A toy maker with its own tool room and part-making lines wants an infrared remote control stag beetle with its handset, for school-age children. The child wants a creature that scuttles. It runs forward and back and turns on the spot, its six legs move as it goes, and its eyes light. Friends may play together in one room.

Families play on hard indoor floors and take the toy on trips, with no mains charger or computer at hand. The beetle must recharge from what is in the box and ordinary shop cells. Small hands push down on the beetle, tug its feelers and hold its legs while it is driving. None of this may break it or leave sharp points. A screwdriver should be enough to reach the parts that wear out.

| Need | Target or limit |
|---|---|
| Volume | 120,000 sets a year |
| Beetle, legs at full swing | at most 145 mm long, 110 mm wide, 45 mm high |
| Beetle mass | at most 50 g |
| Handset | at most 85 mm across, 30 mm thick |
| Speed on a hard floor | 0.25 to 0.5 m/s |
| Play on one charge | 0.38 h at a mean of 0.46 W |
| Control reach in a lit room | 6 m |
| Pairs playing in one room | 3 |
| Tile joints and strips | steps of 0.5 mm |
| Push on the back, up to 4 mm off the middle | 30 N |
| Push on the head | 30 N |
| Push when connecting it to charge | 10 N |
| Standards | EN 71-1, EN IEC 62115 |

**Design reasoning**

## What the floor and the child ask

I size at the 50 g limit, a weight of 0.49 N. Reaching 0.35 m/s in 0.1 s takes 0.05 × 3.5 = 0.175 N. The hard cases come from hands: 30 N on the back is sixty times the weight. A held leg or wheel must not break the drive either.

## Legs that move, wheels that carry

Legs that really walk need a lifting motion as well as a swing at each of six hips, about eight times a second, and every hip must carry weight. I hide two driven wheels and a castor under the belly instead, and the legs only swing.

Turning on the spot needs the wheels to run in opposite directions, so each has its own motor. The hips leave room for a track of only 20.2 mm. A fixed front roller would scrub sideways in a spin. With an estimated 62% of the weight on the wheels, and friction of 0.3 at the roller and 0.8 at the tyres, that drag would use up 73% of the turning grip (0.3 × 0.38 × 32 against 0.8 × 0.62 × 10.1). The roller therefore trails 2.4 mm behind a swivelling stem.

## Speed from a 6 mm motor

The coreless motor gives 0.1 mN m at 15,000 rpm on 3 V, and 0.25 mN m at stall. Three spur stages of module 0.3 (8:24, 8:24, 8:28) give 31.5:1. At 60% efficiency, a wheel gets 0.1 × 31.5 × 0.6 = 1.9 mN m, or 0.27 N at the 14 mm tyre. The start needs 0.09 N per wheel.

Two stages of 3 × 3.5 would run the wheels at 1,430 rpm, about 1 m/s, which is twice the limit.

The pack gives 2.4 V, so I scale the motor's line to 20,000 rpm free and 0.2 mN m at stall. At 0.25 m/s (10,700 rpm) 0.09 mN m is left, and 0.5 m/s lies beyond the free speed.

The output gear's case has a radius of 5.7 mm. Wheels of 7 mm radius leave 1.3 mm under it. The train leans back 13.5°, which puts the motors between the middle and rear hips.

## Six legs from two eccentrics

A third motor would need its own gears and driver. Instead, an eccentric of 0.9 mm throw on each wheel slides a link along that side. Arms of 5.5, 4.5 and 3.5 mm turn this into swings of 9.4°, 11.5° and 14.9° each way, at 8 Hz.

At the motor's 3 V stall, a wheel gets 0.25 × 31.5 × 0.6 = 4.7 mN m. A rigid link would turn that into 4.7 / 0.9 = 5.2 N at mid-stroke when a leg is held, and more near the ends. The link's fork has sprung prongs of about 1 N/mm, so a held leg asks at most 1.8 N × 0.9 mm = 1.6 mN m of the wheel, which keeps turning. Slots in the flank stop a leg that is forced.

Hip play lets the feet sag by about 0.2 / 4.85 × 34 = 1.4 mm. The ankles' undersides sit 3.2 mm up, so 1.8 mm remains.

## Where a 30 N push goes

**Back.** The load passes from shell to belly, through two screws into the gear frame, and on to the axles. At 4 mm off the middle, one wheel takes 21 N. The 1.5 mm axle then sees 21 × 3.9 / 0.33 ≈ 250 MPa at its bearing.

**Head.** Two blades in the head cover stop 0.15 mm above the front retainer and pass the push to the castor's stem. The roller's trail bends the stem: 30 × 2.4 / 2.44 + 4.5 = 34 MPa in PA6.

**Charging.** The rear retainer holds the socket down. At the edge of its wire slot, 10 N gives 10 × 4.4 / 15.8 × 9.2 / 0.94 = 27 MPa in ABS.

## Power without a mains charger

Two AAA cells in the beetle weigh 22 g against 5.5 g for a small NiMH pack, and would take it past 50 g. The beetle therefore carries a 2.4 V, 0.08 Ah pack, and the handset charges it from three AAA cells at a mean of up to 0.18 A. AA cells would make the handset 4 mm thicker, 31 mm in all.

The belly switch either runs the toy or closes the charging circuit, so it cannot drive off on its lead. A thermistor is there to guard the charge; the firmware that reads it is not yet written, and the pack's maker must confirm 0.18 A into 0.08 Ah. A step-up converter holds the controller and receiver at 3.3 V while the motors pull the pack down.

The receiver's lens stands in a collar on the back, clear of the shell in front. The handset has two rockers over four tactile switches, a three-place channel slider and an emitter in its rim.

## Pieces and how they are made

At 120,000 a year, one cavity on a 20 s cycle needs about 670 hours. Moulding suits almost everything, and six different legs are acceptable.

| Pieces | Material | Process | What it asks of the shape |
|---|---|---|---|
| Belly, head cover, retainers, mouth, handset shells, door, hatch | ABS | injection moulding | draft, thin walls, cored bosses |
| Wing cases, rockers | ABS | moulding, paint | the same |
| Jaws, antennae | PVC | moulding; jaws painted | blunt tips |
| Legs | PP | moulding | hub, arm and foot in one |
| Links, pinions, compound gears, castor fork | PA6 | moulding | sunk gates on the compound gears |
| Gear frame and covers, output gears, hubs, roller | acetal | moulding | bearings moulded in |
| Tyres | TPE | moulding | stripped over a ridge |
| Axles | bolt steel 23MnB4 | cold heading, rolled knurls | collar as a stop |
| Battery pad | foam | die cutting | flat |
| Boards | FR4 | etching, reflow | flat |

Motors, pack, receiver, lamps, switches, connectors, contacts and pins are bought. One screw, 1.7 × 7 mm, serves 18 places. The battery door has a captive M2 screw in a brass insert.

## Wires, assembly and repair

Thin leads end in five keyed plugs on the beetle's board. The eye leads hang in a loop, so they plug in before the head closes.

1. Stack the gear unit on its left cover, then add motors, links and wheels.
2. Drop gear unit, castor, switch, socket and legs into the belly from above.
3. Screw down both retainers, then fit pack and board.
4. Fit antennae and mouth, then wing cases, then the head with eyes and jaws.
5. Build the handset face down and close its back.

For a new pack, six screws free the head, wing cases and board. The jaws, antennae, mouth and eyes are glued and are not made to be replaced.

## Check against the brief

| Target | Verdict |
|---|---|
| Volume | met in principle; gears and other repeated pieces need several cavities |
| Beetle size | met: 130 × 98 × 39 mm, feet at full swing |
| Mass | met by estimate: budget 36 g, pieces add up to about 41 g; to be weighed |
| Handset | met: 74.4 mm over the emitter, 27.2 mm over the rockers |
| Speed | calculated within range at 2.4 V; to be tested |
| Play time | 0.08 × 2.4 / 0.46 = 0.42 h with a new pack, too close to 0.38 h before losses and ageing; needs the pack's discharge curve at 0.19 A, or a larger pack; to be tested |
| Reach of 6 m | to be tested |
| Three pairs | three channels on the handset; a beetle takes the channel of the first command it hears after it is switched on, so each pair starts while the others pause; the firmware is not yet written and must keep bursts on the shared 38 kHz apart; to be tested |
| 0.5 mm steps | met on nominal sizes: straight on, 1.3 mm of the 1.8 mm under the feet remains; with one wheel up, the middle foot on the other side drops about 0.9 mm, which leaves 1.8 - 0.9 = 0.9 mm, or 0.4 mm over the higher tile. Just 0.05 mm more hip play takes 0.35 mm, so that fit needs a tolerance. Feet 1 mm lower would hover less visibly, but touch there; to be tested |
| 30 N on the back | axle calculated, thin shell not; to be tested |
| 30 N on the head | castor stem calculated; 2.4 mm ahead of the trailing roller, the push also tips the beetle onto its front feet, whose hips must be worked out; to be tested, also damp |
| 10 N at charging | 27 MPa calculated in the retainer, without the slot's sharp corners, which need a radius; to be tested |
| Tugged feelers | soft PVC, with a head behind the face; pull to be worked out and tested |
| Standards | blunt points and a captive door screw are built in; to be tested |
| Repair | met for pack, board and the drive as one unit; its gears sit behind pressed-on wheels, so the unit must be a spare part |

I accept these weak spots:

- The loose hips leave little room under the feet, so carpet is out.
- The gears have no seals against hair and dust.
- Nothing holds the wheels at rest except friction in the drive.

The castor stem stays open, like the points left in the table: of the parts calculated it has the least margin, because damp nylon is weaker. It must become thicker if it yields damp.

design.py (build123d, millimetres) builds the pieces and their assembly, and ends with product, the parts list, where each made piece names the folder of its shop programs. Its other words: bodies: what moves as one, the first standing still; joins: how the copies of a body hold; joints: a tree, each at 0 in the pose drawn; loops: pins that close a linkage; couples: gears, screws, belts and cables; followers: pushed along until they touch; rolls: how it runs on the floor; cables: drawn only; order: each copy with the way it comes from, and how far; show: about six seconds of the product at work; along: threaded on before the wire is fixed; beside: lies by the product; yearly: how many are made in a year; spec: the ratings, loads, sizes and flows of such a product; drives: what moves each axis. Part 1 of 3:

FILE: design.py
"""Infrared remote control stag beetle, with its handset. The jaws point to -X, the left side is -Y."""

import functools
import math

from build123d import *


# ---------------------------------------------------------------- general sizes
WALL = 1.2
DRAFT = 1.0
RIB_DRAFT = 0.6
SKIN_DRAFT = 0.04  # slope of the shells at their rims
SCREW_D, SCREW_L, SCREW_HEAD_D, SCREW_HEAD_H = 1.7, 7, 3.2, 1.4  # thread-forming 1.7 x 7
PILOT_D, PILOT_DEPTH, PILOT_DRAFT, CLEAR_D, BOSS_D = 1.35, 6.5, 0.7, 2.0, 3.8

# ---------------------------------------------------------------- skin
RIM_Z = 20  # the seam between the shells and the belly
CHEEK_X, FACE_X, CHEEK_RISE = -19, -33.2, 5.3  # the seam sweeps up to the corners of the brow
# Rows: x at the rim, half width, height of the crown (or keel), fullness, lean of the crown toward the tail, wave at the middle
HEAD = [(FACE_X, 19.2, 29.6, 1.8, 1.3, 0), (-30, 19.8, 30.9, 2.1, 1.3, -0.3), (-26, 20.2, 31.9, 2.4, 1.3, -0.9),
        (-22, 20.2, 32.2, 2.55, 1.3, -1.7), (-19.6, 19.8, 31.9, 2.6, 1.3, -2.2), (-18.8, 19.2, 31.2, 2.6, 1.3, -2.3)]
NECK = [HEAD[-1], (-18.5, 18.9, 30.8, 2.6, 1.2, -2.3), (-17.8, 18.9, 30.8, 2.6, 1.1, -2.3)]
THORAX_LIP = [NECK[-1], (-17.4, 19.9, 32.3, 2.6, 1, -2.3), (-16.9, 20.3, 32.8, 2.6, 1, -2.3), (-16.3, 20.2, 32.8, 2.6, 1, -2.2)]
THORAX = [THORAX_LIP[-1], (-13, 20.7, 33.9, 2.6, 1.5, -1.4), (-9, 20.9, 34.8, 2.6, 2.3, -0.5), (-4.6, 20.3, 34.9, 2.6, 3.1, 0)]
THORAX_BEAD = [THORAX[-1], (-4.1, 20.6, 35.3, 2.6, 3.2, 0), (-3.4, 20.4, 35.1, 2.6, 3.2, 0)]
HEAD_ROOM = [(FACE_X + WALL, 18.4, 29, 1.9, 1.1, 0), (-27, 19.1, 30.4, 2.4, 1.3, -0.7), (-22.5, 18.9, 30.7, 2.65, 1.3, -1.6),
             (-18.2, 17.9, 29.7, 2.7, 1.2, -2.3), (-13.5, 19.5, 32.5, 2.7, 1.5, -1.5), (-8.5, 19.8, 33.7, 2.7, 2.3, -0.5),
             (-2.4, 19.2, 34, 2.65, 3.3, 0)]
# A ledge under each eye and a bead along the thorax's lower edge. Stations: x, y of its middle, width
CHEEK_LEDGE = [(-31.8, 19.1, 0.8), (-29.5, 19.7, 1.3), (-26, 20.1, 1.6), (-22, 20.1, 1.7), (-20, 19.8, 1.4), (-19.3, 19.3, 0.9)]
THORAX_LEDGE = [(-16.8, 20.1, 0.9), (-13, 20.6, 1.2), (-9, 20.8, 1.2), (-5.6, 20.4, 1.2), (-3.8, 20.2, 0.9)]
LEDGE_RISE, LEDGE_H = 0.55, 1
HEAD_CREASE = 0.25  # the dip down the middle of the head
WING_TONGUE = [(-5.4, 18.9, 33.4, 2.6, 2.9, 0), (-3.2, 19.0, 33.6, 2.6, 3.2, 0)]  # tucks under the thorax
WING = [(-2.8, 19.8, 35.3, 2.5, 3.1, 0), (2, 21.0, 37.1, 2.45, 1.5, 0), (9, 22.1, 38.3, 2.45, 0.3, 0), (17, 21.6, 38.6, 2.45, 0, 0),
        (25, 19.6, 37.3, 2.45, 0, 0), (32, 16.9, 35.1, 2.45, 0, 0), (38, 14.0, 32.3, 2.4, 0, 0), (42, 10.9, 28.9, 2.4, 0, 0),
        (45, 6.8, 24.9, 2.3, 0, 0), (46.5, 3.0, 21.8, 2.2, 0, 0)]
WING_ROOM = [(-6.4, 17.8, 32.3, 2.6, 2.8, 0), (-2.4, 18, 32.8, 2.55, 3, 0), (2.4, 20, 36, 2.5, 1.5, 0), (9, 21.1, 37.2, 2.55, 0.3, 0),
             (17, 20.6, 37.55, 2.55, 0, 0), (24.7, 18.65, 36.3, 2.55, 0, 0), (31.5, 16.05, 34.15, 2.55, 0, 0), (37.3, 13.25, 31.5, 2.5, 0, 0),
             (41, 10.35, 28.4, 2.5, 0, 0), (43.9, 6.4, 24.4, 2.3, 0, 0), (45.2, 2.9, 21.6, 2.2, 0, 0)]
SHOULDER = [(-2.5, 24), (-0.4, 21.2), (3.4, RIM_Z)]  # x, z: the wing cases' lower front corners are rounded off
SHOULDER_EAR_Y = 18.4  # the belly rises behind them
CROWN_RIB_X, CROWN_RIB_Z, CROWN_RIB_T = 9.5, 34, 1  # backs the crown behind the receiver's opening
SUTURE_R, SUTURE_DEPTH = 0.4, 0.28  # the seam between the two wing cases
THROAT = [(FACE_X, 18.8, 14.4, 2.6, 0.4, 0), (-30, 19.4, 10.2, 2.4, 0.2, 0), (-26, 19.8, 6.4, 2.2, 0, 0), (-22, 19.7, 4.2, 2.1, 0, 0),
          (-18, 18.9, 3.3, 1.9, 0, 0)]  # keel
BELLY = [THROAT[-1], (-11, 20.2, 2.8, 1.8, 0, 0), (-3, 19.4, 2.8, 1.8, 0, 0), (3, 20.2, 2.8, 1.75, 0, 0), (10, 21.5, 2.8, 1.7, 0, 0),
         (17, 21.1, 2.8, 1.7, 0, 0), (25, 19.2, 3.2, 1.8, 0, 0), (32, 16.5, 4.7, 1.9, 0, 0), (38, 13.6, 7.8, 2, 0, 0),
         (42, 10.4, 11.6, 2, 0, 0), (44.8, 6.6, 15.3, 2, 0, 0), (46.2, 3.0, 18.2, 2, 0, 0)]  # keel
BELLY_ROOM = [(FACE_X + WALL, 17.9, 14.4, 2.55, 0.4, 0), (-29.2, 18.6, 10.9, 2.4, 0.2, 0), (-25.4, 18.95, 7.2, 2.25, 0, 0),
              (-21.6, 18.7, 5.2, 2.1, 0, 0), (-17.5, 18.2, 4.3, 1.95, 0, 0), (-11, 19.35, 3.85, 1.85, 0, 0), (-3, 18.6, 3.85, 1.85, 0, 0),
              (3, 19.4, 3.85, 1.8, 0, 0), (10, 20.7, 3.85, 1.75, 0, 0), (17, 20.3, 3.85, 1.75, 0, 0), (24.8, 18.4, 4.25, 1.85, 0, 0),
              (31.6, 15.75, 5.7, 1.95, 0, 0), (37.3, 12.95, 8.6, 2.05, 0, 0), (41.1, 9.9, 12.1, 2.05, 0, 0), (43.8, 6.2, 15.7, 2, 0, 0),
              (45, 2.9, 18.3, 2, 0, 0)]

COLLAR_X, COLLAR_R, COLLAR_BORE_R, COLLAR_Z, COLLAR_TILT = 2.1, 4.5, 3.55, 36.7, 15  # the horseshoe round the infrared receiver
COLLAR_FRONT_X, COLLAR_FOOT_Z = 0.1, 34.6
EYE_X, EYE_Y, EYE_Z, EYE_D = -26, 20.1, 24.4, 2.4  # y: the tip of the lens
EYE_LENS_L, EYE_BASE_D, EYE_BASE_L, EYE_LEAD_L = 3.4, 3.0, 1.4, 1

SHELL_SCREWS = {"head": (-22, 11), "wing": (33, 9.5)}  # x, and y on both sides
SHELL_PILOTS = {"head": 9.3, "wing": 10.5}  # the bosses are cored up to the skin
TOWER_D, TOWER_BORE, TOWER_FLOOR, TOWER_SPIGOT = 5.8, 3.7, 1.5, 1.2  # the screws sit deep in the belly

# ---------------------------------------------------------------- jaws, mouth, antennae (right side)
# Stations: x, y, width, height above and below the jaw's tilted middle plane
JAW = [(-37.8, 4.2, 2.2, 1.1, 1.1), (-37.8, 5.8, 5.8, 2.7, 2.5), (-38.2, 8.6, 7.8, 3.7, 3.2), (-40, 13.7, 7.6, 4.1, 3.1), (-44.8, 19.7, 6.5, 3.7, 2.5),
       (-52.7, 22.7, 5.8, 2.9, 1.9), (-60.7, 21.8, 5.1, 2.1, 1.6), (-68.9, 17.9, 4.7, 1.7, 1.5), (-74.6, 13.4, 4, 1.5, 1.2), (-78.8, 9.7, 2.7, 1.1, 0.9),
       (-80, 8.6, 1.5, 0.6, 0.6)]
JAW_SECTION = [(0.25, 1), (-0.05, 0.58), (-0.34, 0.3), (-0.5, 0), (-0.36, -0.6), (0, -1), (0.38, -0.68), (0.5, 0), (0.43, 0.6)]  # from the ridge, inner side first
JAW_ROOT, JAW_RISE_X, JAW_RISE_Y = (-38, 8, 26.5), 0.06, 0.18
JAW_TEETH = [((-53.2, 21.6), (-53.4, 15.7), 5.6, 3.0), ((-59.6, 21), (-59, 14.2), 6.6, 2.8), ((-70.9, 15.9), (-71.6, 9.6), 4.6, 2.2),
             ((-75.2, 12.6), (-75.7, 8.3), 3.4, 1.8)]  # root, tip, width and thickness at the root
TOOTH_TIP = (1.2, 1.1)  # too wide for the sharp-point gauge of EN 71-1
JAW_HOLLOW = [(-38.1, 7, 1.6, -0.6), (-38.5, 8.8, 3.2, 0.8), (-39.9, 13.9, 3.6, 1.1), (-44.5, 20, 2.9, 0.8), (-49.5, 22.3, 1.6, -0.4)]  # x, y, width, roof
JAW_TAB_X, JAW_TAB_Y, JAW_TAB_W, JAW_TAB_Z, JAW_TAB_T = -36.6, 8.4, 6, 23.1, 4.2  # keyed in the face
JAW_EYE_D, JAW_EYE_H = 6.4, 3.6  # the tab ends in an eye round the head's screw boss
ROOT_PLAY = 0.1
JAW_EYE_Z = RIM_Z + TOWER_SPIGOT + ROOT_PLAY

# Stations along x: x, half width, lowest and highest z
MOUTH_LIP = [(FACE_X, 7, 14.8, 20.4), (-36, 6.6, 14.9, 19.8), (-39, 5.4, 15, 18.7), (-41, 3.4, 15.1, 17.5), (-42, 1.4, 15.4, 16.6)]
MOUTH_BEAK = [(FACE_X, 3.3, 17.5, 26.6), (-36, 2.8, 17.8, 24.6), (-38.4, 1.9, 18.8, 23.1), (-39.8, 0.7, 20.8, 22.2)]
MOUTH_KNOB_Z, MOUTH_KNOB_R, MOUTH_KNOB_X = 27.1, 2.0, -35
PALP_Y, PALP_Z, PALP_R, PALP_X = 3.7, 15.2, 2.1, -38.5
MOUTH_PEG_W, MOUTH_PEG_Z, MOUTH_PEG_L = 3.0, 23.2, 3.0

SCAPE = [(-35, 14.6, 23.2, 2.2, 2), (-35.2, 17.8, 24.1, 3, 2.9), (-35.5, 21.4, 25.9, 3.4, 3.2), (-35.5, 24.8, 27.2, 3.5, 3.3), (-36.6, 27.3, 27.6, 3.2, 3.1),
         (-38.4, 28.2, 27.7, 2.6, 2.6)]  # x, y, z, width, height
CLUB_FROM, CLUB_TO = (-37.4, 27.8, 27.7), (-48, 30.8, 28.1)
CLUB_NECK_R, CLUB_R, CLUB_START = 1.4, 2.2, 3.6
CLUB_RINGS, CLUB_RING_R = (1.1, 2, 2.9), 1.65
CLUB_GROOVES, CLUB_GROOVE_DEPTH = (6.1, 7.2, 8.3), 0.25
ANTENNA_TAB_Y, ANTENNA_TAB_W, ANTENNA_TAB_Z, ANTENNA_TAB_T = 14.4, 3.6, 22, 2.4
ANTENNA_HEAD_X, ANTENNA_HEAD_T, ANTENNA_HEAD_Y, ANTENNA_HEAD_Z = -31.75, 2, (11.7, 16.2), 19.8  # a head behind the face takes a pull

# ---------------------------------------------------------------- legs
HIP_Y = 15
HIP_X = {"front": -7, "middle": 8, "rear": 23}
LEG_ARM = {"front": 5.5, "middle": 4.5, "rear": 3.5}  # from the hip in to the link
THROW = 0.9  # of the eccentric on each wheel
HIP_BOSS_D, HIP_BOSS_Z, HIP_SEAT_Z = 4.4, 7.6, 13.5
HIP_POST_D, HIP_BORE_D, HIP_HUB_D = 2.0, 2.2, 4.2
HIP_CORE_D, HIP_CORE_Z, BOSS_CORE_D, BOSS_CORE_Z = 2, 12.2, 1.7, 9.6  # the hips and the tall screw bosses are cored from below
DECK_Z = 18.5  # underside of the leg retainers
HIP_END_PLAY, ARM_Z, ARM_T, ARM_W, LEG_PIN_D = 0.15, 15.7, 1.6, 3, 2.2
LEG_SLOT = {"front": (-8.1, 6.5), "middle": (6, 7.2), "rear": (21.1, 9.2)}  # middle and width of the slot in the flank, which stops a leg that is forced
LEG_SLOT_Z = 12.4
# Thigh stations from the hip: toward the tail, outward, z, width, height. The last is the knee.
THIGH = {"front": [(0, 0.8, 16, 2.9, 2.9), (-0.4, 3.2, 15.5, 3.7, 3.6), (-2.3, 7, 13.7, 4.2, 4), (-4.2, 10, 12.1, 3.9, 3.7), (-5.6, 12.1, 11, 3.1, 3.1)],
         "middle": [(-0.2, 0.8, 16, 2.9, 2.9), (-1.4, 3.8, 15.3, 3.8, 3.6), (-4.1, 8.9, 13.2, 5, 4.3), (-5.9, 14.2, 11, 4.7, 4.1), (-5.2, 18.5, 9.6, 3.1, 3.1)],
         "rear": [(-0.2, 0.8, 16, 2.9, 2.9), (-1.2, 3.5, 15.3, 4, 3.7), (-2.4, 8.3, 13.4, 5.1, 4.4), (-2.7, 12, 12, 4.5, 4), (-2.6, 15, 11, 3, 3)]}
THIGH_RING = ("middle", "rear")  # a fine band crosses these thighs
# The feet hang 1.4 lower by the play of the hips, and then clear the floor by 1.8
ANKLE = {"front": (-22.3, 18.9, 4.8), "middle": (3, 30.6, 4.8), "rear": (11.3, 23.5, 4.8)}
TOE = {"front": (-32, 18, 4.5), "middle": (13, 30.4, 4.5), "rear": (20.8, 24.7, 4.5)}
SHIN = [(0, 2.9, 2.9), (0.25, 3.7, 3.5), (0.55, 4.3, 3.8), (0.8, 3.9, 3.3), (1, 3, 2.5)]  # part of the length, width, height
KNEE_D, ANKLE_D = 3.5, 2.8
SPURS = {"front": [(0.6, -1), (0.8, -1), (0.99, -1), (0.75, 1)], "middle": [(0.78, 1), (0.93, 1), (1.02, 1), (0.72, -1)],
         "rear": [(0.7, 1), (0.86, 1), (1.02, 1)]}  # part of the shin's length, side
SPUR_L, SPUR_OUT, SPUR_D, POINT_D = 3.6, 0.9, 1.8, 1.2  # the round points do not enter the sharp-point gauge of EN 71-1
FOOT_JOINTS, FOOT_W, FOOT_WAIST, FOOT_T = 4, 3.7, 2.7, 2.2
CLAW_L, CLAW_SPREAD, TOE_RAMP = 1.6, 1.6, (0.8, 1.6, 1)  # the ramp between the claws: length, and width and height at its end

# ---------------------------------------------------------------- drive
AXLE_X, WHEEL_D, TYRE_BORE, TYRE_Y, TYRE_W = 12, 14, 9.7, 8.6, 3
AXLE_Z, HUB_D, BEAD_H, BEAD_W = WHEEL_D / 2, 10, 0.3, 1.4
AXLE_D, AXLE_Y, AXLE_BORE, AXLE_GRIP = 1.5, 0.1, 1.6, 1.485  # the two axles back each other while both wheels are pressed on
AXLE_COLLAR_D, AXLE_COLLAR_Y, HUB_FLOOR = 2.4, 5.7, 0.8  # the gear is pressed up to the collar, the wheel down to its floor
ECCENTRIC_D, ECCENTRIC_Y = 5, 7.15
MODULE, PRESSURE_ANGLE, SHIFT, PINION_ADDENDUM, BACKLASH = 0.3, 20, 0.4, 0.92, 0.05
PINION_TEETH, WHEEL_TEETH, OUTPUT_TEETH = 8, 24, 28
STEP, LAST_STEP = MODULE * (PINION_TEETH + WHEEL_TEETH) / 2, MODULE * (PINION_TEETH + OUTPUT_TEETH) / 2
RATIO = (WHEEL_TEETH / PINION_TEETH) ** 2 * OUTPUT_TEETH / PINION_TEETH
SECOND_W, FIRST_W, MOTOR_W = LAST_STEP, LAST_STEP + STEP, LAST_STEP + 2 * STEP  # shafts, from the axle up the train
TRAIN_TILT = 13.5  # leans the motors back between the middle and rear hips
GEAR_FACE, GEAR_PINION_L, GEAR_PIN_D, GEAR_PIN_L, GEAR_BORE = 1.5, 1.8, 1.0, 13, 1.06
PIN_SEAT_Y = GEAR_PIN_L / 2 + 0.05
GATE_R, GATE_POCKET_W, GATE_POCKET_DEPTH = 2.1, 1.4, 0.5  # a ring groove in each wheel's face sinks the gate's stub
FIRST_Y, SECOND_Y, OUTPUT_Y, OUTPUT_HUB_Y, OUTPUT_HUB_D = 0.7, 2.35, 4.1, 2.3, 2.9
FRAME_T, FRAME_BOSS_D, FRAME_BOSS_Y, FRAME_WINDOW_D = 1.2, 3.6, 2.15, 5.6
CASE_Y, CASE_WALL, CASE_AXLE_R, CASE_R, CASE_MOTOR_R = 7, 0.8, 5.7, 5.1, 4.1
EAR_U, EAR_W, EAR_T = 7, 6, 1.3
MOTOR_D, MOTOR_L, MOTOR_Y, MOTOR_SHAFT_D, MOTOR_SHAFT_L = 6, 12, 5.1, 0.8, 3.7
MOTOR_GRIP, MOTOR_TUBE_Y, MOTOR_PAD_Y, MOTOR_THROAT_D = 5.95, 9.6, 4.15, 3.7
PINION_L, PINION_BORE, PINION_FLOOR = 2.6, 0.79, 0.6
FOOT_X, FRAME_FOOT_T, FRAME_FOOT_W, FOOT_ROOT_X, FOOT_GUSSET = (2.4, 24.6), 1.3, 7, (8.9, 20.3), 0.5
KEEL_X, KEEL_Z = (4.6, 22.4), 4.4  # the frame's plate reaches down into two slots on the belly's floor
KEEL_SLOTS, KEEL_SLOT_Z, KEEL_SLOT_W, KEEL_RIB_T = ((2.4, 5.7), (18.3, 24.6)), 7.6, 1.36, 1.3
DRIVE_OPENING_L, DRIVE_OPENING_Y = 12.2, 8.4
LINK_Y, LINK_T, LINK_Z, LINK_EDGE_Y, LINK_PLAY = 7.2, 1.15, 14.4, 12.4, 0.12
# Each prong of a link's fork is a bent leaf spring of about 1 N/mm: a leg that is held or forced bends it by 2.5 mm at most, which is 2.7% of strain
FORK_W, FORK_Z, LEAF_Z, LEAF_L, LEAF_ROOT_W = 1.1, 4.7, 13.3, 10.4, 1.6
LINK_SLOTS = {"front": 0.35, "middle": 5, "rear": 5}
LINK_RESTS = (-9.5, -2.5, 26.3)
# The roller trails in a swivel castor, which drops through a well in the belly and turns in the front retainer
CASTOR_X, CASTOR_TRAIL, CASTOR_WELL_D, CASTOR_WELL_Z = -22.3, 2.4, 12, 11
CASTOR_DISC_D, CASTOR_DISC_Z, CASTOR_DISC_T, CASTOR_STEM_D, CASTOR_TIP_Z = 13, 11.3, 1, 2.8, 20.3
CASTOR_BORE_D, CASTOR_BOSS_D, CASTOR_BOSS_Z = 3, 5.1, 12.8
HORN_Y, HORN_T, HORN_R, HORN_ROOT_X = 2.25, 1.4, 1.7, -1.4
ROLLER_D, ROLLER_W, ROLLER_PIN_D, ROLLER_PIN_L, ROLLER_PIN_GRIP, BLADE_Y = 6.4, 2.8, 1.5, 6, 1.47, 4.2
ROLLER_RECESS_R, ROLLER_RECESS_DEPTH = 1.9, 0.4
ROLLER_X = CASTOR_X + CASTOR_TRAIL
ROLLER_Z = ROLLER_D / 2

# ---------------------------------------------------------------- electrics
BATTERY_X, BATTERY_Z, BATTERY_D, BATTERY_H, BATTERY_L = -5.6, 5.3, 10.4, 20.7, 12.4  # two 1/4 AAA cells in one sleeve
RETAINER_SCREW_X, TAIL_SCREW_X = -13.2, 40.4
CORED_BOSSES = [(x, 0) for x in (RETAINER_SCREW_X, *FOOT_X)]
BOARD_X, BOARD_Z, BOARD_L, BOARD_W, BOARD_T = 8, 27, 38, 20, 0.8
BOARD_SCREW_X, BOARD_SCREW_Y, BOARD_HOLE_D, BOARD_REST_D = 5, 6.6, 2.0, 2
PAD_L, PAD_W, PAD_T = 10, 6, 1.5
RECEIVER_X, RECEIVER_L, RECEIVER_W, RECEIVER_T, RECEIVER_LEAD_X, LEAD_PITCH = 1.6, 6, 5, 2.8, 6.2, 2.54
LENS_R, LENS_L, SPACER_D, SPACER_L = 1.8, 5, 4, 6  # the spacer lifts the lens over the collar's rim
RECEIVER_Z = BOARD_Z + BOARD_T + SPACER_L
RECEIVER_PLAY, RECEIVER_RELIEF_CHAMFER = 0.4, 0.5  # the room that both shells leave round the receiver's body
SWITCH_X, SWITCH_Z, SWITCH_L, SWITCH_W, SWITCH_H, SWITCH_TRAVEL, SWITCH_KNOB, SWITCH_KNOB_L = 30.2, 6.8, 8.5, 3.7, 3.5, 2, 1.5, 3
SOCKET_X, SOCKET_Z, SOCKET_L, SOCKET_W, SOCKET_H = 36, 9.8, 6.6, 3.4, 4.8
SOCKET_PITCH, SOCKET_WALL = 1.25, (0.5, 0.75)
POCKET_PLAY, POCKET_H, POCKET_FLOOR, FUNNEL_ANGLE, WIRE_SLOT_W = 0.1, 2.4, 1.1, 30, 1.4
WIRE_D = 0.6
# Side-entry connectors of the JST SH series: pitch, depth and height of the socket, the plug's nose and tail, and the mouth's set-back from the board's edge
SH_PITCH, SH_DEPTH, SH_H, SH_NOSE, SH_NOSE_H, SH_TAIL, SH_INSET = 1, 4.25, 2.9, 3, 2, 2, 0.75
# Pins, the middle of the mouth from the board's middle, and the way that it faces
BOARD_PORTS = {"left motor": (2, 9.2, SH_INSET - BOARD_W / 2, -90), "right motor": (2, 9.2, BOARD_W / 2 - SH_INSET, 90),
               "pack": (3, BOARD_L / 2 - SH_INSET, 5, 0), "belly": (6, BOARD_L / 2 - SH_INSET, -3.9, 0), "eyes": (4, SH_INSET - BOARD_L / 2, 3.2, 180)}

# ---------------------------------------------------------------- handset: on its back, emitter toward its own +Y
HANDSET_AT = Pos(89, 63) * Rot(0, 0, -40)
CASE_D, FACE_Z, SEAM_Z = 72, 25, 17.2
FACE_T, SIDE_T, LIP_T, LIP_H, FACE_EDGE_R, BACK_EDGE_R, BEZEL_R = 1.5, 1.9, 0.9, 1.2, 1.5, 3, 33.8
ROCKERS = [(-18.5, -1, 90), (15, -1, 0)]  # x, y, direction
ROCKER_L, ROCKER_W, ROCKER_END_W, ROCKER_CROWN, ROCKER_END_H = 22, 8.2, 6, 2.2, 1
ROCKER_Z, ROCKER_PIN_D, ROCKER_PIN_Y, ROCKER_FLANGE, ROCKER_FLANGE_Z, ROCKER_TILT = 22.3, 1.8, 6.8, 1.1, -0.7, 3.8
ROCKER_BORDER, ROCKER_BORDER_DEPTH = 1.4, 0.35  # the face is sunk round each rocker
ROCKER_REST_GAP, ROCKER_FLANGE_GAP = 0.2, 0.85  # over the switches and the board; under the face
LAMP_X, LAMP_Y, LAMP_D, EMITTER_D, EMITTER_TIP = 5.4, 15.5, 3, 5, 2.4
EMITTER_L, LED_LEAD_L = 8.6, 4
EMITTER_Y = CASE_D / 2 + EMITTER_TIP - EMITTER_L
EMITTER_LEAD_Y = EMITTER_Y - LED_LEAD_L + 0.4
SLIDER_Y, SLIDER_KNOB, SLIDER_KNOB_W, SLIDER_TRAVEL = 10, 2.4, 3, 4
SLIDER_L, SLIDER_W, SLIDER_H = 12, 4.8, 5.5
BUTTON_X, BUTTON_W, BUTTON_H, BUTTON_TOP, BUTTON_TRAVEL = 7, 6, 3.5, 4.3, 0.3  # 6 x 6 tactile switches
PANEL_Z, PANEL_T, PANEL_X, PANEL_Y, PANEL_NECK_X, PANEL_NECK_Y = 15.3, 1.6, 27, (-14, 19.5), 10, 29.4  # the handset's board
PANEL_SCREWS = [(-8, -9), (16, 12)]
PANEL_TAB_X, PANEL_TAB_Y = 11, -19.5
PANEL_PORTS = {"cells": (2, -6, PANEL_TAB_Y + SH_INSET, -90), "lead": (3, 5, PANEL_TAB_Y + SH_INSET, -90)}
CASE_SCREWS = [(sx * 17.5, sy * 24) for sx in (-1, 1) for sy in (-1, 1)]
CELL_D, CELL_L, CELL_PITCH, CELL_Z = 10.3, 44.3, 10.9, 6.85  # IEC R03 (AAA)
BAY_L, BAY_W, BAY_Z, BAY_WALL = 49.2, 33, 12.1, 1.3
CONTACT_T, CONTACT_HEM, CONTACT_W, CONTACT_H, CONTACT_PIP = 0.4, 1.02, 9.6, 10.3, 1.4  # a pip lies 0.24 behind the lips, and the shortest button of an R03 cell is 0.8
DOOR_L, DOOR_W, DOOR_T, DOOR_SCREW, DOOR_CUP_D, DOOR_CUP_H, TONGUE_X, TONGUE_W = 52, 36.2, 1.5, (0, 21.8), 6.2, 2.7, 20.5, 5
# The door's M2 screw is captive, as EN IEC 62115 asks: it is driven once through a hole under its thread's size, in which its waist then runs free.
CAPTIVE_D, CAPTIVE_L, CAPTIVE_WAIST_D, CAPTIVE_WAIST_L, CAPTIVE_HEAD_D, CAPTIVE_HOLE_D, CAPTIVE_Z = 2, 8, 1.4, 4.5, 3.5, 1.7, 1.6
INSERT_D, INSERT_L, INSERT_Z, INSERT_BOSS_D = 3, 4, 6.4, 6
STORE_Y, STORE_L, STORE_W, STORE_R, STORE_Z = -25.6, 20, 9.4, 2, 12  # holds the charging lead
HATCH_LIP, HATCH_PLAY, NAIL_W, NAIL_L = 0.9, 0.15, 7, 2.2
SNAP_W, SNAP_T, SNAP_Z, SNAP_BARB = 4.2, 1.2, 8, 0.55
PLUG_X, PLUG_L, PLUG_W, PLUG_NOSE, PLUG_BODY = 3.5, 5, 2.3, 4.5, (3.2, 6, 6)
LEAD_HOLE_X, LEAD_HOLE_D, COIL_X, COIL_R, COIL_TURNS, COIL_PITCH = -7, 2.4, 3.8, 3.4, 2, 2
SNAP_WINDOW_W, LEAD_SLOT_W = 5.6, 1  # the lead's board plug passes a window, and its wires a slot from there to their hole

STANDING = (Align.CENTER, Align.CENTER, Align.MIN)
HANGING = (Align.CENTER, Align.CENTER, Align.MAX)
SIDES = {"left": -1, "right": 1}
SWING = {name: math.degrees(math.asin(THROW / arm)) for name, arm in LEG_ARM.items()}


# ---------------------------------------------------------------- sketch planes and sculpted bodies
def up(z):
    return Plane.XY.offset(z)


def down(z):
    """Faces down; its Y is the piece's -Y."""
    return Plane((0, 0, z), x_dir=(1, 0, 0), z_dir=(0, 0, -1))


def both_sides(x, y):
    return [(x, -y), (x, y)]


def rim_z(x):
    return RIM_Z + CHEEK_RISE * (max(CHEEK_X - x, 0) / (CHEEK_X - FACE_X)) ** 2


def arch(x, half, crown, fullness, lean, wave, skirt=0.0, crease=0.0):
    """One section of a shell, from rim to rim. With a skirt it starts that far past the rim."""
    rise = crown - rim_z(x)
    past = math.copysign(skirt, rise)
    points = []
    for k in range(21):
        c, s = math.cos(k * math.pi / 20), math.sin(k * math.pi / 20)
        r = (abs(c) ** fullness + abs(s) ** fullness) ** (-1 / fullness)
        u, high = r * c, r * s * (rise + past) - past
        points.append((x + lean * high / rise + wave * math.exp(-(u / 0.3) ** 2), u * (half - SKIN_DRAFT * high * math.copysign(1, rise)),
                       rim_z(x) + high - crease * (k == 10)))
    return Edge.make_spline(points, parameters=list(range(21)))


def evenly(rows):
    """Long runs of rows are faired and spaced evenly, so that their loft does not bulge."""
    if len(rows) < 5:
        return rows
    shape = Edge.make_spline([r[:3] for r in rows], parameters=list(range(len(rows))))
    style = Edge.make_spline([(r[0] + r[3], r[0] + r[4], r[0] + r[5]) for r in rows], parameters=list(range(len(rows))))
    out = []
    for k in range(1, 2 * len(rows)):
        t = shape.param_at(k / (2 * len(rows)))
        a, b = (Vector(curve.geom_adaptor().Value(t)) for curve in (shape, style))
        out.append((*a, *(v - a.X for v in b)))
    return [rows[0], *out, rows[-1]]


def dome(*bands, skirt=0.0, crease=0.0):
    """The solid under smooth bands of arches; neighbouring bands meet in a crease."""
    faces, ends = [], []
    for band in bands:
        rows = evenly(band)
        dips = [crease * math.sin(math.pi * k / (len(rows) - 1)) * (band is HEAD) for k in range(len(rows))]
        arches = [arch(*row, skirt, dip) for row, dip in zip(rows, dips)]
        skin = Shell.make_loft([Wire(a) for a in arches]).face()
        rims = [e for e in skin.edges() if (e @ 0).Y * (e @ 1).Y > 0]
        if rows[0][0] >= CHEEK_X:
            base = Face(Wire([*rims, *(Edge.make_line(a @ 0, a @ 1) for a in (arches[0], arches[-1]))]))
        else:
            base = Face.make_surface_from_curves(rims[0], rims[0].mirror(Plane.XZ))
        faces += [skin, base]
        ends += [arches[0], arches[-1]]
    faces += [Face(Wire([a, Edge.make_line(a @ 1, a @ 0)])) for a in (ends[0], ends[-1])]
    return Solid(Shell(faces)).fix()


def limb(stations, ruled=False):
    """A round, slightly keeled body through stations of x, y, z, width, height."""
    spine = Edge.make_spline([s[:3] for s in stations], parameters=list(range(len(stations))))
    rings = []
    for k, (x, y, z, width, height) in enumerate(stations):
        along = Vector(spine.geom_adaptor().DN(k, 1)).normalized()
        across = along.cross(Vector(0, 0, 1)).normalized()
        outline = [(0, -1), (0.7, -0.7), (1, 0), (0.64, 0.62), (0, 1), (-0.64, 0.62), (-1, 0), (-0.7, -0.7)]
        points = [Vector(x, y, z) + across * u * width / 2 + across.cross(along) * v * height / 2 for u, v in outline]
        rings.append(Wire(Edge.make_spline(points, periodic=True, parameters=list(range(9)))))
    return Solid.make_loft(rings, ruled)


def spike(root, tip):
    """A claw or spur with a round point."""
    way, r = tip - root, POINT_D / 2
    with BuildPart() as point:
        with BuildSketch(Plane(root, x_dir=way, z_dir=way.cross(Vector(0, 0, -1)))):
            with BuildLine():
                Polyline((way.length, 0), (0, 0), (0, SPUR_D / 2), (way.length - r, r))
                RadiusArc((way.length - r, r), (way.length, 0), r)
            make_face()
        revolve(axis=Axis(root, way))
    return point.part


def pilot_hole(depth=PILOT_DEPTH):
    """For a thread-forming screw: drafted, from z = 0 down."""
    slope = math.tan(math.radians(PILOT_DRAFT))
    mouth = PILOT_D / 2 + slope * SCREW_L / 2
    return Solid.make_cone(mouth - slope * depth, mouth, depth, up(-depth))


def ball(centre, d):
    return Solid.make_sphere(d / 2, Plane(centre, x_dir=(0.6, 0.8, 0)))


# ---------------------------------------------------------------- shells
def shoulder_cut():
    (x0, z0), _, (x1, z1) = SHOULDER
    with BuildPart() as cut:
        with BuildSketch(Plane.XZ):
            with BuildLine():
                ThreePointArc(*SHOULDER)
                Polyline((x1, z1), (x1 + 2, z1 - 0.4), (x1 + 2, z1 - 3), (x0 - 8, z1 - 3), (x0 - 8, z0), (x0, z0))
            make_face()
        extrude(amount=30, both=True)
    return cut.part


def horseshoe(radius, front_x):
    """Round toward the tail, and straight toward the thorax."""
    with BuildSketch() as outline:
        with BuildLine():
            Polyline((COLLAR_X, radius), (front_x, radius), (front_x, -radius), (COLLAR_X, -radius))
            ThreePointArc((COLLAR_X, -radius), (COLLAR_X + radius, 0), (COLLAR_X, radius))
        make_face()
    return outline.face()


def receiver_opening():
    with BuildPart() as opening:
        # a relief under the collar clears the receiver's rear corners
        with BuildSketch(down(RECEIVER_Z + RECEIVER_T + RECEIVER_PLAY)):
            with Locations((RECEIVER_X, 0)):
                Rectangle(RECEIVER_L + 2 * RECEIVER_PLAY, RECEIVER_W + 2 * RECEIVER_PLAY)
        extrude(amount=RECEIVER_T, taper=-DRAFT)
        chamfer(opening.edges().group_by(Axis.Z)[-1], RECEIVER_RELIEF_CHAMFER)
        extrude(Pos(0, 0, COLLAR_Z + 2) * horseshoe(COLLAR_BORE_R - 0.02, -4), amount=8, dir=(0, 0, -1), taper=-RIB_DRAFT)
    return opening.part


def make_wing_cases():
    boss_x, boss_y = SHELL_SCREWS["wing"]
    with BuildPart() as room:
        add(dome(WING_ROOM, skirt=1))
        with BuildSketch(up(RIM_Z)):
            with Locations(*both_sides(boss_x, boss_y)):
                Circle(BOSS_D / 2)
        extrude(amount=16, taper=-RIB_DRAFT, mode=Mode.SUBTRACT)
        # a rib behind each motor keeps it in its sleeve
        with BuildSketch(up(RIM_Z)):
            with Locations(*both_sides(AXLE_X + on_train(0, MOTOR_W)[0] + 1.5, MOTOR_Y + MOTOR_L + 0.3 + 2)):
                Rectangle(1.05, 4)
        extrude(amount=13, taper=-RIB_DRAFT, mode=Mode.SUBTRACT)
        with BuildSketch(up(CROWN_RIB_Z)):
            with Locations((CROWN_RIB_X, 0)):
                Rectangle(CROWN_RIB_T, 2 * HIP_Y)
        extrude(amount=4, taper=-RIB_DRAFT, mode=Mode.SUBTRACT)
    with BuildPart() as collar:
        extrude(Pos(0, 0, COLLAR_FOOT_Z) * horseshoe(COLLAR_R + 0.1, COLLAR_FRONT_X), amount=5, dir=(0, 0, 1), taper=2 * DRAFT)
        split(bisect_by=Plane((COLLAR_X, 0, COLLAR_Z)).rotated((0, -COLLAR_TILT, 0)), keep=Keep.BOTTOM)
        fillet(collar.faces().sort_by(Axis.Z)[-1].edges(), 0.4)
    with BuildPart() as wing:
        add(dome(WING_TONGUE, [WING_TONGUE[-1], WING[0]], WING))
        # suture down the back
        back = Edge.make_spline([(x + lean, 0, crown) for x, _, crown, _, lean, _ in evenly(WING)[1:-1]])
        lifted = [back @ (k / 30) + (back % (k / 30)).cross(Vector(0, 1, 0)) * (SUTURE_R - SUTURE_DEPTH) for k in range(31)]
        path = Edge.make_spline(lifted)
        add(Solid.sweep(Face(Wire.make_circle(SUTURE_R, Plane(path @ 0, x_dir=(path % 0).cross(Vector(0, 1, 0)), z_dir=path % 0))), path), mode=Mode.SUBTRACT)
        add(collar.part)
        add(room.part, mode=Mode.SUBTRACT)
        add(shoulder_cut(), mode=Mode.SUBTRACT)
        add(receiver_opening(), mode=Mode.SUBTRACT)
        with Locations(down(RIM_Z)), Locations(*both_sides(boss_x, boss_y)):
            add(pilot_hole(SHELL_PILOTS["wing"]), mode=Mode.SUBTRACT)
    return wing.part


def root_notch(y, width, z0, z1):
    """The gap in the face for a root that lies between z0 and z1."""
    return Solid.make_box(5, width + 2 * ROOT_PLAY, z1 - z0, Plane((FACE_X - 2, y - width / 2 - ROOT_PLAY, z0)))


def make_head_cover():
    boss_x, boss_y = SHELL_SCREWS["head"]
    jaw_top = JAW_TAB_Z + JAW_TAB_T + ROOT_PLAY
    with BuildPart() as posts:
        # screw bosses, and blades that back the retainer beside the castor
        with BuildSketch(up(RIM_Z)):
            with Locations(*both_sides(boss_x, boss_y)):
                Circle(BOSS_D / 2)
        extrude(amount=14, taper=-RIB_DRAFT)
        with BuildSketch(up(DECK_Z + WALL + 0.15)):
            with Locations(*both_sides(CASTOR_X, BLADE_Y)):
                Rectangle(2.6, 1)
        extrude(amount=13, taper=-RIB_DRAFT)
    with BuildPart() as feet:
        add(posts.part)
        split(bisect_by=up(JAW_EYE_Z), keep=Keep.BOTTOM)
    with BuildPart() as room:
        add(dome(HEAD_ROOM, skirt=1))
        add(posts.part, mode=Mode.SUBTRACT)
        # ribs keep the jaws' eyes down
        with BuildSketch(up(JAW_EYE_Z + JAW_EYE_H + ROOT_PLAY)):
            with Locations(*both_sides(boss_x, boss_y)):
                Rectangle(1, JAW_EYE_D)
        extrude(amount=7, taper=-RIB_DRAFT, mode=Mode.SUBTRACT)
    with BuildPart() as cover:
        add(dome(HEAD, NECK[:2], NECK[1:], THORAX_LIP, THORAX, THORAX_BEAD, crease=HEAD_CREASE))
        add(room.part, mode=Mode.SUBTRACT)
        # bosses and blades reach below the rim's sweep and end square
        add(feet.part)
        add([limb([(x, s * y, rim_z(x) + LEDGE_RISE, w, LEDGE_H) for x, y, w in ledge]) for ledge in (CHEEK_LEDGE, THORAX_LEDGE) for s in SIDES.values()])
        with Locations(down(RIM_Z)), Locations(*both_sides(boss_x, boss_y)):
            add(pilot_hole(SHELL_PILOTS["head"]), mode=Mode.SUBTRACT)
        add([root_notch(s * JAW_TAB_Y, JAW_TAB_W, RIM_Z, jaw_top) for s in SIDES.values()], mode=Mode.SUBTRACT)
        with BuildSketch(up(RECEIVER_Z - 1)):
            with Locations((RECEIVER_X, 0)):
                RectangleRounded(RECEIVER_L + 2 * RECEIVER_PLAY, RECEIVER_W + 2 * RECEIVER_PLAY, 0.5)
        extrude(amount=4, taper=-DRAFT, mode=Mode.SUBTRACT)
        add(eye_pins(), mode=Mode.SUBTRACT)
    return cover.part


def eye_pins(length=5):
    """The holes for the two eye lamps."""
    return [Solid.make_cylinder(EYE_D / 2 + 0.05, length, Plane((EYE_X, s * (EYE_Y - EYE_LENS_L - 0.4), EYE_Z), z_dir=(0, s, 0))) for s in SIDES.values()]


def chassis_notches():
    """Slots for the six thighs, and the gaps in the face for jaws, antennae and mouth. All open upward."""
    with BuildPart() as slots:
        with BuildSketch(up(LEG_SLOT_Z)):
            for x, width in LEG_SLOT.values():
                with Locations(*both_sides(x, HIP_Y + 4.5)):
                    Rectangle(width, 9)
        extrude(amount=9, taper=-3)
    roots = [(s * y, w, z) for s in SIDES.values() for y, w, z in ((JAW_TAB_Y, JAW_TAB_W, JAW_TAB_Z), (ANTENNA_TAB_Y, ANTENNA_TAB_W, ANTENNA_TAB_Z))]
    return [*slots.solids(), *(root_notch(y, w, z, 27) for y, w, z in [*roots, (0, MOUTH_PEG_W, MOUTH_PEG_Z)])]


def drive_opening():
    """The opening in the belly for the gear case and the wheels."""
    with BuildPart() as opening:
        with BuildSketch(up(0)):
            with Locations((AXLE_X, 0)):
                Rectangle(DRIVE_OPENING_L, 2 * DRIVE_OPENING_Y)
            with Locations(*both_sides(AXLE_X, TYRE_Y + TYRE_W / 2)):
                Rectangle(WHEEL_D + 0.8, TYRE_W + 0.8)
        extrude(amount=LINK_Z, taper=-RIB_DRAFT)
    return opening.part


def make_chassis():
    towers = [p for x, y in SHELL_SCREWS.values() for p in both_sides(x, y)]
    hips = [p for x in HIP_X.values() for p in both_sides(x, HIP_Y)]
    foot_seat_z = DECK_Z - FRAME_FOOT_T
    pockets = ((SWITCH_X, SWITCH_Z, SWITCH_W, SWITCH_L), (SOCKET_X, SOCKET_Z, SOCKET_W, SOCKET_L))
    with BuildPart() as room:
        add(dome(BELLY_ROOM, skirt=1.5))
        # what stands on the floor is left out of the room: screw towers and bosses
        with BuildSketch(down(RIM_Z + TOWER_SPIGOT)):
            with Locations(*towers):
                Circle(TOWER_D / 2)
        extrude(amount=19, taper=-DRAFT, mode=Mode.SUBTRACT)
        for x, z in ((FOOT_X[0], foot_seat_z), (FOOT_X[1], foot_seat_z), (RETAINER_SCREW_X, DECK_Z), (TAIL_SCREW_X, DECK_Z)):
            with BuildSketch(down(z)):
                with Locations((x, 0)):
                    Circle(BOSS_D / 2)
            extrude(amount=z - 2, taper=-RIB_DRAFT, mode=Mode.SUBTRACT)
        # the castor's well, tied to the towers beside it
        with BuildSketch(down(CASTOR_WELL_Z)):
            with Locations((CASTOR_X, 0)):
                Circle(CASTOR_WELL_D / 2 + 1.1)
                Rectangle(3.4, 2 * SHELL_SCREWS["head"][1] - TOWER_BORE)
        extrude(amount=CASTOR_WELL_Z - 2, taper=-DRAFT, mode=Mode.SUBTRACT)
        # two ribs at each end of the gear case hold its keel against roll
        with BuildSketch(down(KEEL_SLOT_Z)):
            for x0, x1 in KEEL_SLOTS:
                with Locations(*both_sides((x0 + x1) / 2, (KEEL_SLOT_W + KEEL_RIB_T) / 2 + 0.12)):
                    Rectangle(x1 - x0, KEEL_RIB_T - 0.24)
        extrude(amount=KEEL_SLOT_Z - 3, taper=-2 * DRAFT, mode=Mode.SUBTRACT)
        # cross ribs: the links slide on them, and the battery stands between them
        inner = BATTERY_L / 2 + 0.25
        for z, y0, y1 in ((LINK_Z - 0.05, inner, LINK_EDGE_Y + 1.3), (LINK_Z + LINK_T, LINK_EDGE_Y + 0.15, LINK_EDGE_Y + 1.25)):
            with BuildSketch(down(z)):
                for x in LINK_RESTS[1:] if z > LINK_Z else LINK_RESTS:
                    with Locations(*both_sides(x, (y0 + y1) / 2)):
                        Rectangle(1 if z < LINK_Z else 0.95, y1 - y0)
            extrude(amount=z - 3 if z < LINK_Z else 1.5, taper=-RIB_DRAFT, mode=Mode.SUBTRACT)
        with BuildSketch(down(BATTERY_Z)):
            with Locations((BATTERY_X, 0)):
                Rectangle(1.2, BATTERY_L)
        extrude(amount=2.5, mode=Mode.SUBTRACT)
        with BuildSketch(down(RIM_Z)):
            with Locations(*both_sides(SHOULDER[0][0] + 1.7, SHOULDER_EAR_Y + 0.4)):
                Rectangle(4, 2)
        extrude(amount=7, taper=-RIB_DRAFT, mode=Mode.SUBTRACT)
        # pockets for the switch and the socket
        for x, z, w, length in pockets:
            with BuildSketch(down(z + POCKET_H)):
                with Locations((x, 0)):
                    Rectangle(w + 2.2, length + 2.2)
            extrude(amount=z + POCKET_H - 2, taper=-DRAFT, mode=Mode.SUBTRACT)
    with BuildPart() as hip:
        with BuildSketch(Plane.XZ):
            r = HIP_BOSS_D / 2
            with BuildLine():
                Polyline((r - 0.1, HIP_BOSS_Z + 1.8), (r, LEG_SLOT_Z - 1), (r - 0.05, HIP_SEAT_Z), (HIP_POST_D / 2 + 0.03, HIP_SEAT_Z),
                         (HIP_POST_D / 2 - 0.03, DECK_Z + WALL - 0.3), (HIP_POST_D / 2 - 0.3, DECK_Z + WALL), (0, DECK_Z + WALL), (0, HIP_BOSS_Z))
                TangentArc((0, HIP_BOSS_Z), (r - 0.1, HIP_BOSS_Z + 1.8), tangent=(1, 0))
            make_face()
        revolve(axis=Axis.Z)
    with BuildPart() as chassis:
        add(dome(THROAT, BELLY))
        add(room.part, mode=Mode.SUBTRACT)
        add(chassis_notches(), mode=Mode.SUBTRACT)
        add(drive_opening(), mode=Mode.SUBTRACT)
        with Locations(*hips):
            add(hip.part)
        for places, d, z, to_z in ((hips, HIP_CORE_D, HIP_CORE_Z, HIP_BOSS_Z), (CORED_BOSSES, BOSS_CORE_D, BOSS_CORE_Z, 0)):
            with BuildSketch(down(z)):
                with Locations(*places):
                    Circle(d / 2)
            extrude(amount=z - to_z, taper=-DRAFT, mode=Mode.SUBTRACT)
        # ears that close the gaps at the wing cases' shoulders
        (x0, z0), (x1, z1), _ = SHOULDER
        with BuildSketch(*(Plane.XZ.offset(s * SHOULDER_EAR_Y) for s in SIDES.values())):
            Polygon((x0 - 0.2, RIM_Z - 0.5), (x1 + 1.4, RIM_Z - 0.5), (x1 + 1.4, RIM_Z + 0.2), (x1 - 0.1, z1 - 0.1), (x0 + 0.4, z0 - 1.2), (x0 + 0.1, z0 - 1.2), align=None)
        extrude(amount=0.55, both=True)
        # towers: a spigot for the shell's boss, a deep well for the screw
        with BuildSketch(up(RIM_Z - 0.5)):
            with Locations(*towers):
                Circle(TOWER_D / 2 - 0.02)
        extrude(amount=TOWER_SPIGOT + 0.5, taper=DRAFT)
        with Locations(up(RIM_Z)), Locations(*towers):
            Cylinder(BOSS_D / 2 + 0.1, 3, align=STANDING, mode=Mode.SUBTRACT)
            Hole(CLEAR_D / 2, TOWER_FLOOR)
        with BuildSketch(down(RIM_Z - TOWER_FLOOR)):
            with Locations(*towers):
                Circle(TOWER_BORE / 2)
        extrude(amount=17, taper=-DRAFT, mode=Mode.SUBTRACT)
        with Locations(*[(x, 0, foot_seat_z) for x in FOOT_X], (RETAINER_SCREW_X, 0, DECK_Z), (TAIL_SCREW_X, 0, DECK_Z)):
            add(pilot_hole(), mode=Mode.SUBTRACT)
        with BuildSketch(down(CASTOR_WELL_Z)):
            with Locations((CASTOR_X, 0)):
                Circle(CASTOR_WELL_D / 2)
        extrude(amount=CASTOR_WELL_Z - 2, taper=-DRAFT, mode=Mode.SUBTRACT)
        # switch and socket drop in from above; finger and plug reach them from below
        mouths = ((SWITCH_KNOB + 0.4, SWITCH_KNOB + SWITCH_TRAVEL + 0.4), (SOCKET_W - 2 * SOCKET_WALL[0] + 0.1, SOCKET_L - 2 * SOCKET_WALL[1] + 0.1))
        for (x, z, w, length), mouth in zip(pockets, mouths):
            with Locations((x, 0, z)):
                Box(w + 2 * POCKET_PLAY, length + 2 * POCKET_PLAY, 5, align=STANDING, mode=Mode.SUBTRACT)
                Box(*mouth, 3, mode=Mode.SUBTRACT)
            with BuildSketch(down(z - POCKET_FLOOR)):
                with Locations((x, 0)):
                    RectangleRounded(w, length, 0.3)
            extrude(amount=5, taper=-3, mode=Mode.SUBTRACT)
        # a funnel leads the plug from the recess into the socket
        with BuildSketch(up(SOCKET_Z - POCKET_FLOOR)):
            with Locations((SOCKET_X, 0)):
                Rectangle(SOCKET_W - 0.1, SOCKET_L - 0.3)
        extrude(amount=POCKET_FLOOR - 0.2, taper=FUNNEL_ANGLE, mode=Mode.SUBTRACT)
    return chassis.part


# ---------------------------------------------------------------- jaws, mouth, antennae
def jaw_z(x, y):
    return JAW_ROOT[2] + JAW_RISE_X * (x - JAW_ROOT[0]) + JAW_RISE_Y * (y - JAW_ROOT[1])


def jaw_hollow(more=0.0):
    return limb([(x, y, jaw_z(x, y) - 4.2, w + 2 * more, 2 * (4.2 + roof + more)) for x, y, w, roof in JAW_HOLLOW])

def jaw_tab():
    """Full size where it passes the face, and slimmer toward its eye.."""
    eye_x, eye_y = SHELL_SCREWS["head"]
    inner, outer, bend_x, top = JAW_TAB_Y - JAW_TAB_W / 2, JAW_TAB_Y + JAW_TAB_W / 2, FACE_X + 2, JAW_TAB_Z + JAW_TAB_T
    neck_x, end_x = eye_x - JAW_EYE_D / 2 - 0.2, eye_x + JAW_EYE_D
    with BuildPart() as tab:
        with BuildSketch(up(JAW_EYE_Z - 1)):
            Polygon((JAW_TAB_X, inner), (bend_x, inner), (eye_x - 1, eye_y - JAW_EYE_D / 2 + 0.3), (eye_x - 1, outer), (JAW_TAB_X, outer), align=None)
            with Locations((eye_x, eye_y)):
                Circle(JAW_EYE_D / 2)
                Circle(BOSS_D / 2 + ROOT_PLAY + 0.03, mode=Mode.SUBTRACT)
        extrude(amount=8)
        with BuildSketch(Plane.XZ):
            Polygon((JAW_TAB_X - 1, JAW_TAB_Z), (bend_x + 0.5, JAW_TAB_Z), (neck_x, JAW_EYE_Z), (end_x, JAW_EYE_Z), (end_x, JAW_EYE_Z + JAW_EYE_H),
                    (neck_x, JAW_EYE_Z + JAW_EYE_H), (bend_x + 0.5, top), (JAW_TAB_X - 1, top), align=None)
        extrude(amount=20, both=True, mode=Mode.INTERSECT)
    return tab.part


@functools.cache
def make_right_jaw():
    spine = Edge.make_spline([(x, y, 0) for x, y, *_ in JAW], parameters=list(range(len(JAW))))
    sizes = Edge.make_spline([(2 * k + w, 2 * k + above, 2 * k + below) for k, (_, _, w, above, below) in enumerate(JAW)], parameters=list(range(len(JAW))))
    sections = []
    for k in range(25):
        t = spine.param_at((1 - math.cos(math.pi * k / 24)) / 4 + k / 48)
        centre, along = Vector(spine.geom_adaptor().Value(t)), Vector(spine.geom_adaptor().DN(t, 1)).normalized()
        width, above, below = (v - 2 * t for v in Vector(sizes.geom_adaptor().Value(t)))
        plan = [centre + Vector(along.Y, -along.X) * u * width for u, _ in JAW_SECTION]
        ring = [Vector(p.X, p.Y, jaw_z(p.X, p.Y) + v * (above if v > 0 else below)) for p, (_, v) in zip(plan, JAW_SECTION)]
        sections.append(Wire([Edge.make_spline(run, parameters=list(range(len(run)))) for run in (ring[:6], ring[5:] + ring[:1])]))
    with BuildPart() as jaw:
        add(Solid.make_loft(sections))
        for root, tip, width, thick in JAW_TEETH:
            places = [(Vector(root) + (Vector(tip) - Vector(root)) * f, w, h) for f, w, h in ((0, width, thick), (0.5, width * 0.68, thick * 0.85), (0.88, 1.9, 1.45), (1, *TOOTH_TIP))]
            add(limb([(p.X, p.Y, jaw_z(p.X, p.Y), w, h) for p, w, h in places]))
        # the thick root is cored from below
        add(jaw_hollow(), mode=Mode.SUBTRACT)
        add(jaw_tab())
    return jaw.part


def left_of(right):
    with BuildPart() as left:
        add(right.mirror(Plane.XZ))
    return left.part


def make_left_jaw():
    return left_of(make_right_jaw())


def mouth_hollow(more=0.0):
    with BuildPart() as hollow:
        with BuildSketch(Plane((FACE_X, 0, 0), x_dir=(0, -1, 0), z_dir=(-1, 0, 0))):
            with Locations((0, 17.4)):
                SlotOverall(9 + 2 * more, 2.4 + 2 * more)
        extrude(amount=4 + more, taper=6)
        with BuildSketch(Plane((FACE_X, 0, 0), x_dir=(0, -1, 0), z_dir=(-1, 0, 0))):
            with Locations((0, 20.2)):
                SlotOverall(5.6 + 2 * more, 3 + 2 * more, rotation=90)
        extrude(amount=3.4 + more, taper=6)
    return hollow.part


def make_mouth():
    back = FACE_X - 0.05
    with BuildPart() as mouth:
        for rows in (MOUTH_LIP, MOUTH_BEAK):
            add(limb([(x, 0, (z0 + z1) / 2, 2 * half, z1 - z0) for x, half, z0, z1 in [(FACE_X + 2, *rows[0][1:]), *rows]]))
        for y, z, r, x in ((0, MOUTH_KNOB_Z, MOUTH_KNOB_R, MOUTH_KNOB_X), (-PALP_Y, PALP_Z, PALP_R, PALP_X), (PALP_Y, PALP_Z, PALP_R, PALP_X)):
            with BuildSketch(Plane((0, y, z), x_dir=(1, 0, 0), z_dir=(0, -1, 0))):
                with BuildLine():
                    Polyline((x - r, 0), (FACE_X + 1, 0), (FACE_X + 1, r + 0.15), (x, r))
                    TangentArc((x - r, 0), (x, r), tangent=(0, 1))
                make_face()
            revolve(axis=Axis((0, y, z), (1, 0, 0)))
        split(bisect_by=Plane.YZ.offset(back), keep=Keep.BOTTOM)
        # cored from behind, and a peg into the face
        add(mouth_hollow(), mode=Mode.SUBTRACT)
        with Locations((back, 0, MOUTH_PEG_Z)):
            Box(MOUTH_PEG_L, MOUTH_PEG_W, 1.3, align=(Align.MIN, Align.CENTER, Align.MIN))
    return mouth.part


@functools.cache
def make_right_antenna():
    start, way = Vector(CLUB_FROM), Vector(CLUB_TO) - Vector(CLUB_FROM)
    tip, neck = way.length, CLUB_NECK_R
    rings = [p for x in CLUB_RINGS for p in ((x - 0.4, neck), (x - 0.15, CLUB_RING_R), (x + 0.15, CLUB_RING_R), (x + 0.4, neck))]
    grooves = [p for x in CLUB_GROOVES for p in ((x - 0.3, CLUB_R), (x, CLUB_R - CLUB_GROOVE_DEPTH), (x + 0.3, CLUB_R))]
    with BuildPart() as antenna:
        add(limb(SCAPE))
        with BuildSketch(Plane(start, x_dir=way, z_dir=way.cross(Vector(0, 0, -1)))):
            with BuildLine():
                Polyline((tip, 0), (0, 0), (0, neck - 0.3), *rings, (CLUB_START, neck))
                TangentArc((CLUB_START + 1.8, CLUB_R), (CLUB_START, neck), tangent=(-1, 0))
                Polyline((CLUB_START + 1.8, CLUB_R), *grooves, (tip - CLUB_R, CLUB_R))
                TangentArc((tip - CLUB_R, CLUB_R), (tip, 0), tangent=(1, 0))
            make_face()
        revolve(axis=Axis(start, way))
        with BuildSketch(up(ANTENNA_TAB_Z)):
            with Locations((ANTENNA_HEAD_X + 1.2, ANTENNA_TAB_Y)):
                RectangleRounded(ANTENNA_HEAD_X + 4.2 - FACE_X, ANTENNA_TAB_W, 1.2, align=(Align.MAX, Align.CENTER))
        extrude(amount=ANTENNA_TAB_T)
        with BuildSketch(down(ANTENNA_TAB_Z + ANTENNA_TAB_T)):
            with Locations((ANTENNA_HEAD_X + ANTENNA_HEAD_T / 2, -sum(ANTENNA_HEAD_Y) / 2)):
                Rectangle(ANTENNA_HEAD_T, ANTENNA_HEAD_Y[1] - ANTENNA_HEAD_Y[0])
        extrude(amount=ANTENNA_TAB_Z + ANTENNA_TAB_T - ANTENNA_HEAD_Z, taper=RIB_DRAFT)
    return antenna.part


def make_left_antenna():
    return left_of(make_right_antenna())


# ---------------------------------------------------------------- legs
def thigh_ring(name):
    """The fine band across a thigh, at its fourth station."""
    before, (*at, width, height), after = THIGH[name][2:]
    along = (Vector(after[:3]) - Vector(before[:3])).normalized()
    return limb([(*(Vector(at) + along * s), width + more, height + more) for s, more in ((-0.6, 0.5), (0, 0.3))], ruled=True)


@functools.cache
def right_leg(name):
    """About its hip, pointing to +Y, with the floor at z = 0."""
    knee, ankle, toe = Vector(THIGH[name][-1][:3]), Vector(ANKLE[name]), Vector(TOE[name])
    shin, foot = ankle - knee, (toe - ankle).normalized()
    beside_shin, beside_foot = (Vector(-v.Y, v.X).normalized() for v in (shin, foot))
    sole = (toe - ankle).length - CLAW_L
    with BuildPart() as leg:
        add(limb(THIGH[name]))
        add(ball(knee, KNEE_D))
        add(limb([(*(knee + shin * f), w, h) for f, w, h in SHIN]))
        add(ball(ankle, ANKLE_D + 0.4))
        for f, side in SPURS[name]:
            half = max(w for g, w, _ in SHIN if g >= min(f, 1) - 0.1) / 2
            root = knee + shin * f - shin.normalized() * SPUR_L + beside_shin * side * (half - 1.3)
            add(spike(root, knee + shin * f + beside_shin * side * (half + SPUR_OUT - POINT_D / 3)))
        # the foot: joints that each widen toward the two claws
        joints = [(sole * (k + f) / FOOT_JOINTS, w, h) for k in range(FOOT_JOINTS) for f, w, h in ((0.12, FOOT_WAIST, FOOT_T - 0.3), (0.95, FOOT_W, FOOT_T))]
        joints.append((joints[-1][0] + TOE_RAMP[0], *TOE_RAMP[1:]))
        add(limb([(*(ankle + foot * s), w, h) for s, w, h in joints], ruled=True))
        for side in (-1, 1):
            add(spike(toe - foot * (CLAW_L + 1.5) + beside_foot * side * 0.3, toe + beside_foot * side * CLAW_SPREAD))
        if name in THIGH_RING:
            add(thigh_ring(name))
        # hub, arm and pin
        with Locations((0, 0, HIP_SEAT_Z)):
            Cylinder(HIP_HUB_D / 2, DECK_Z - HIP_END_PLAY - HIP_SEAT_Z, align=STANDING)
        with BuildSketch(up(ARM_Z)):
            SlotCenterPoint((0, -LEG_ARM[name] / 2), (0, 0), ARM_W)
        extrude(amount=ARM_T)
        with Locations((0, -LEG_ARM[name], ARM_Z)):
            Cylinder(LEG_PIN_D / 2, ARM_Z - LINK_Z - 0.1, align=HANGING)
        with Locations((0, 0, DECK_Z)):
            Hole(HIP_BORE_D / 2, DECK_Z - HIP_SEAT_Z + 1)
    return leg.part


def make_right_front_leg():
    return right_leg("front")


def make_right_middle_leg():
    return right_leg("middle")


def make_right_rear_leg():
    return right_leg("rear")


def make_left_front_leg():
    return left_of(right_leg("front"))


def make_left_middle_leg():
    return left_of(right_leg("middle"))


def make_left_rear_leg():
    return left_of(right_leg("rear"))


def link_slot(name, length):
    """The room for one leg's pin, which moves outward a little at the ends of its swing."""
    with BuildPart() as slot:
        with BuildSketch(up(LINK_Z - 1)):
            with Locations((HIP_X[name], HIP_Y - LEG_ARM[name] + length / 2 - 0.1)):
                SlotCenterToCenter(length, LEG_PIN_D + 2 * LINK_PLAY, rotation=90)
        extrude(amount=20)
    return slot.part
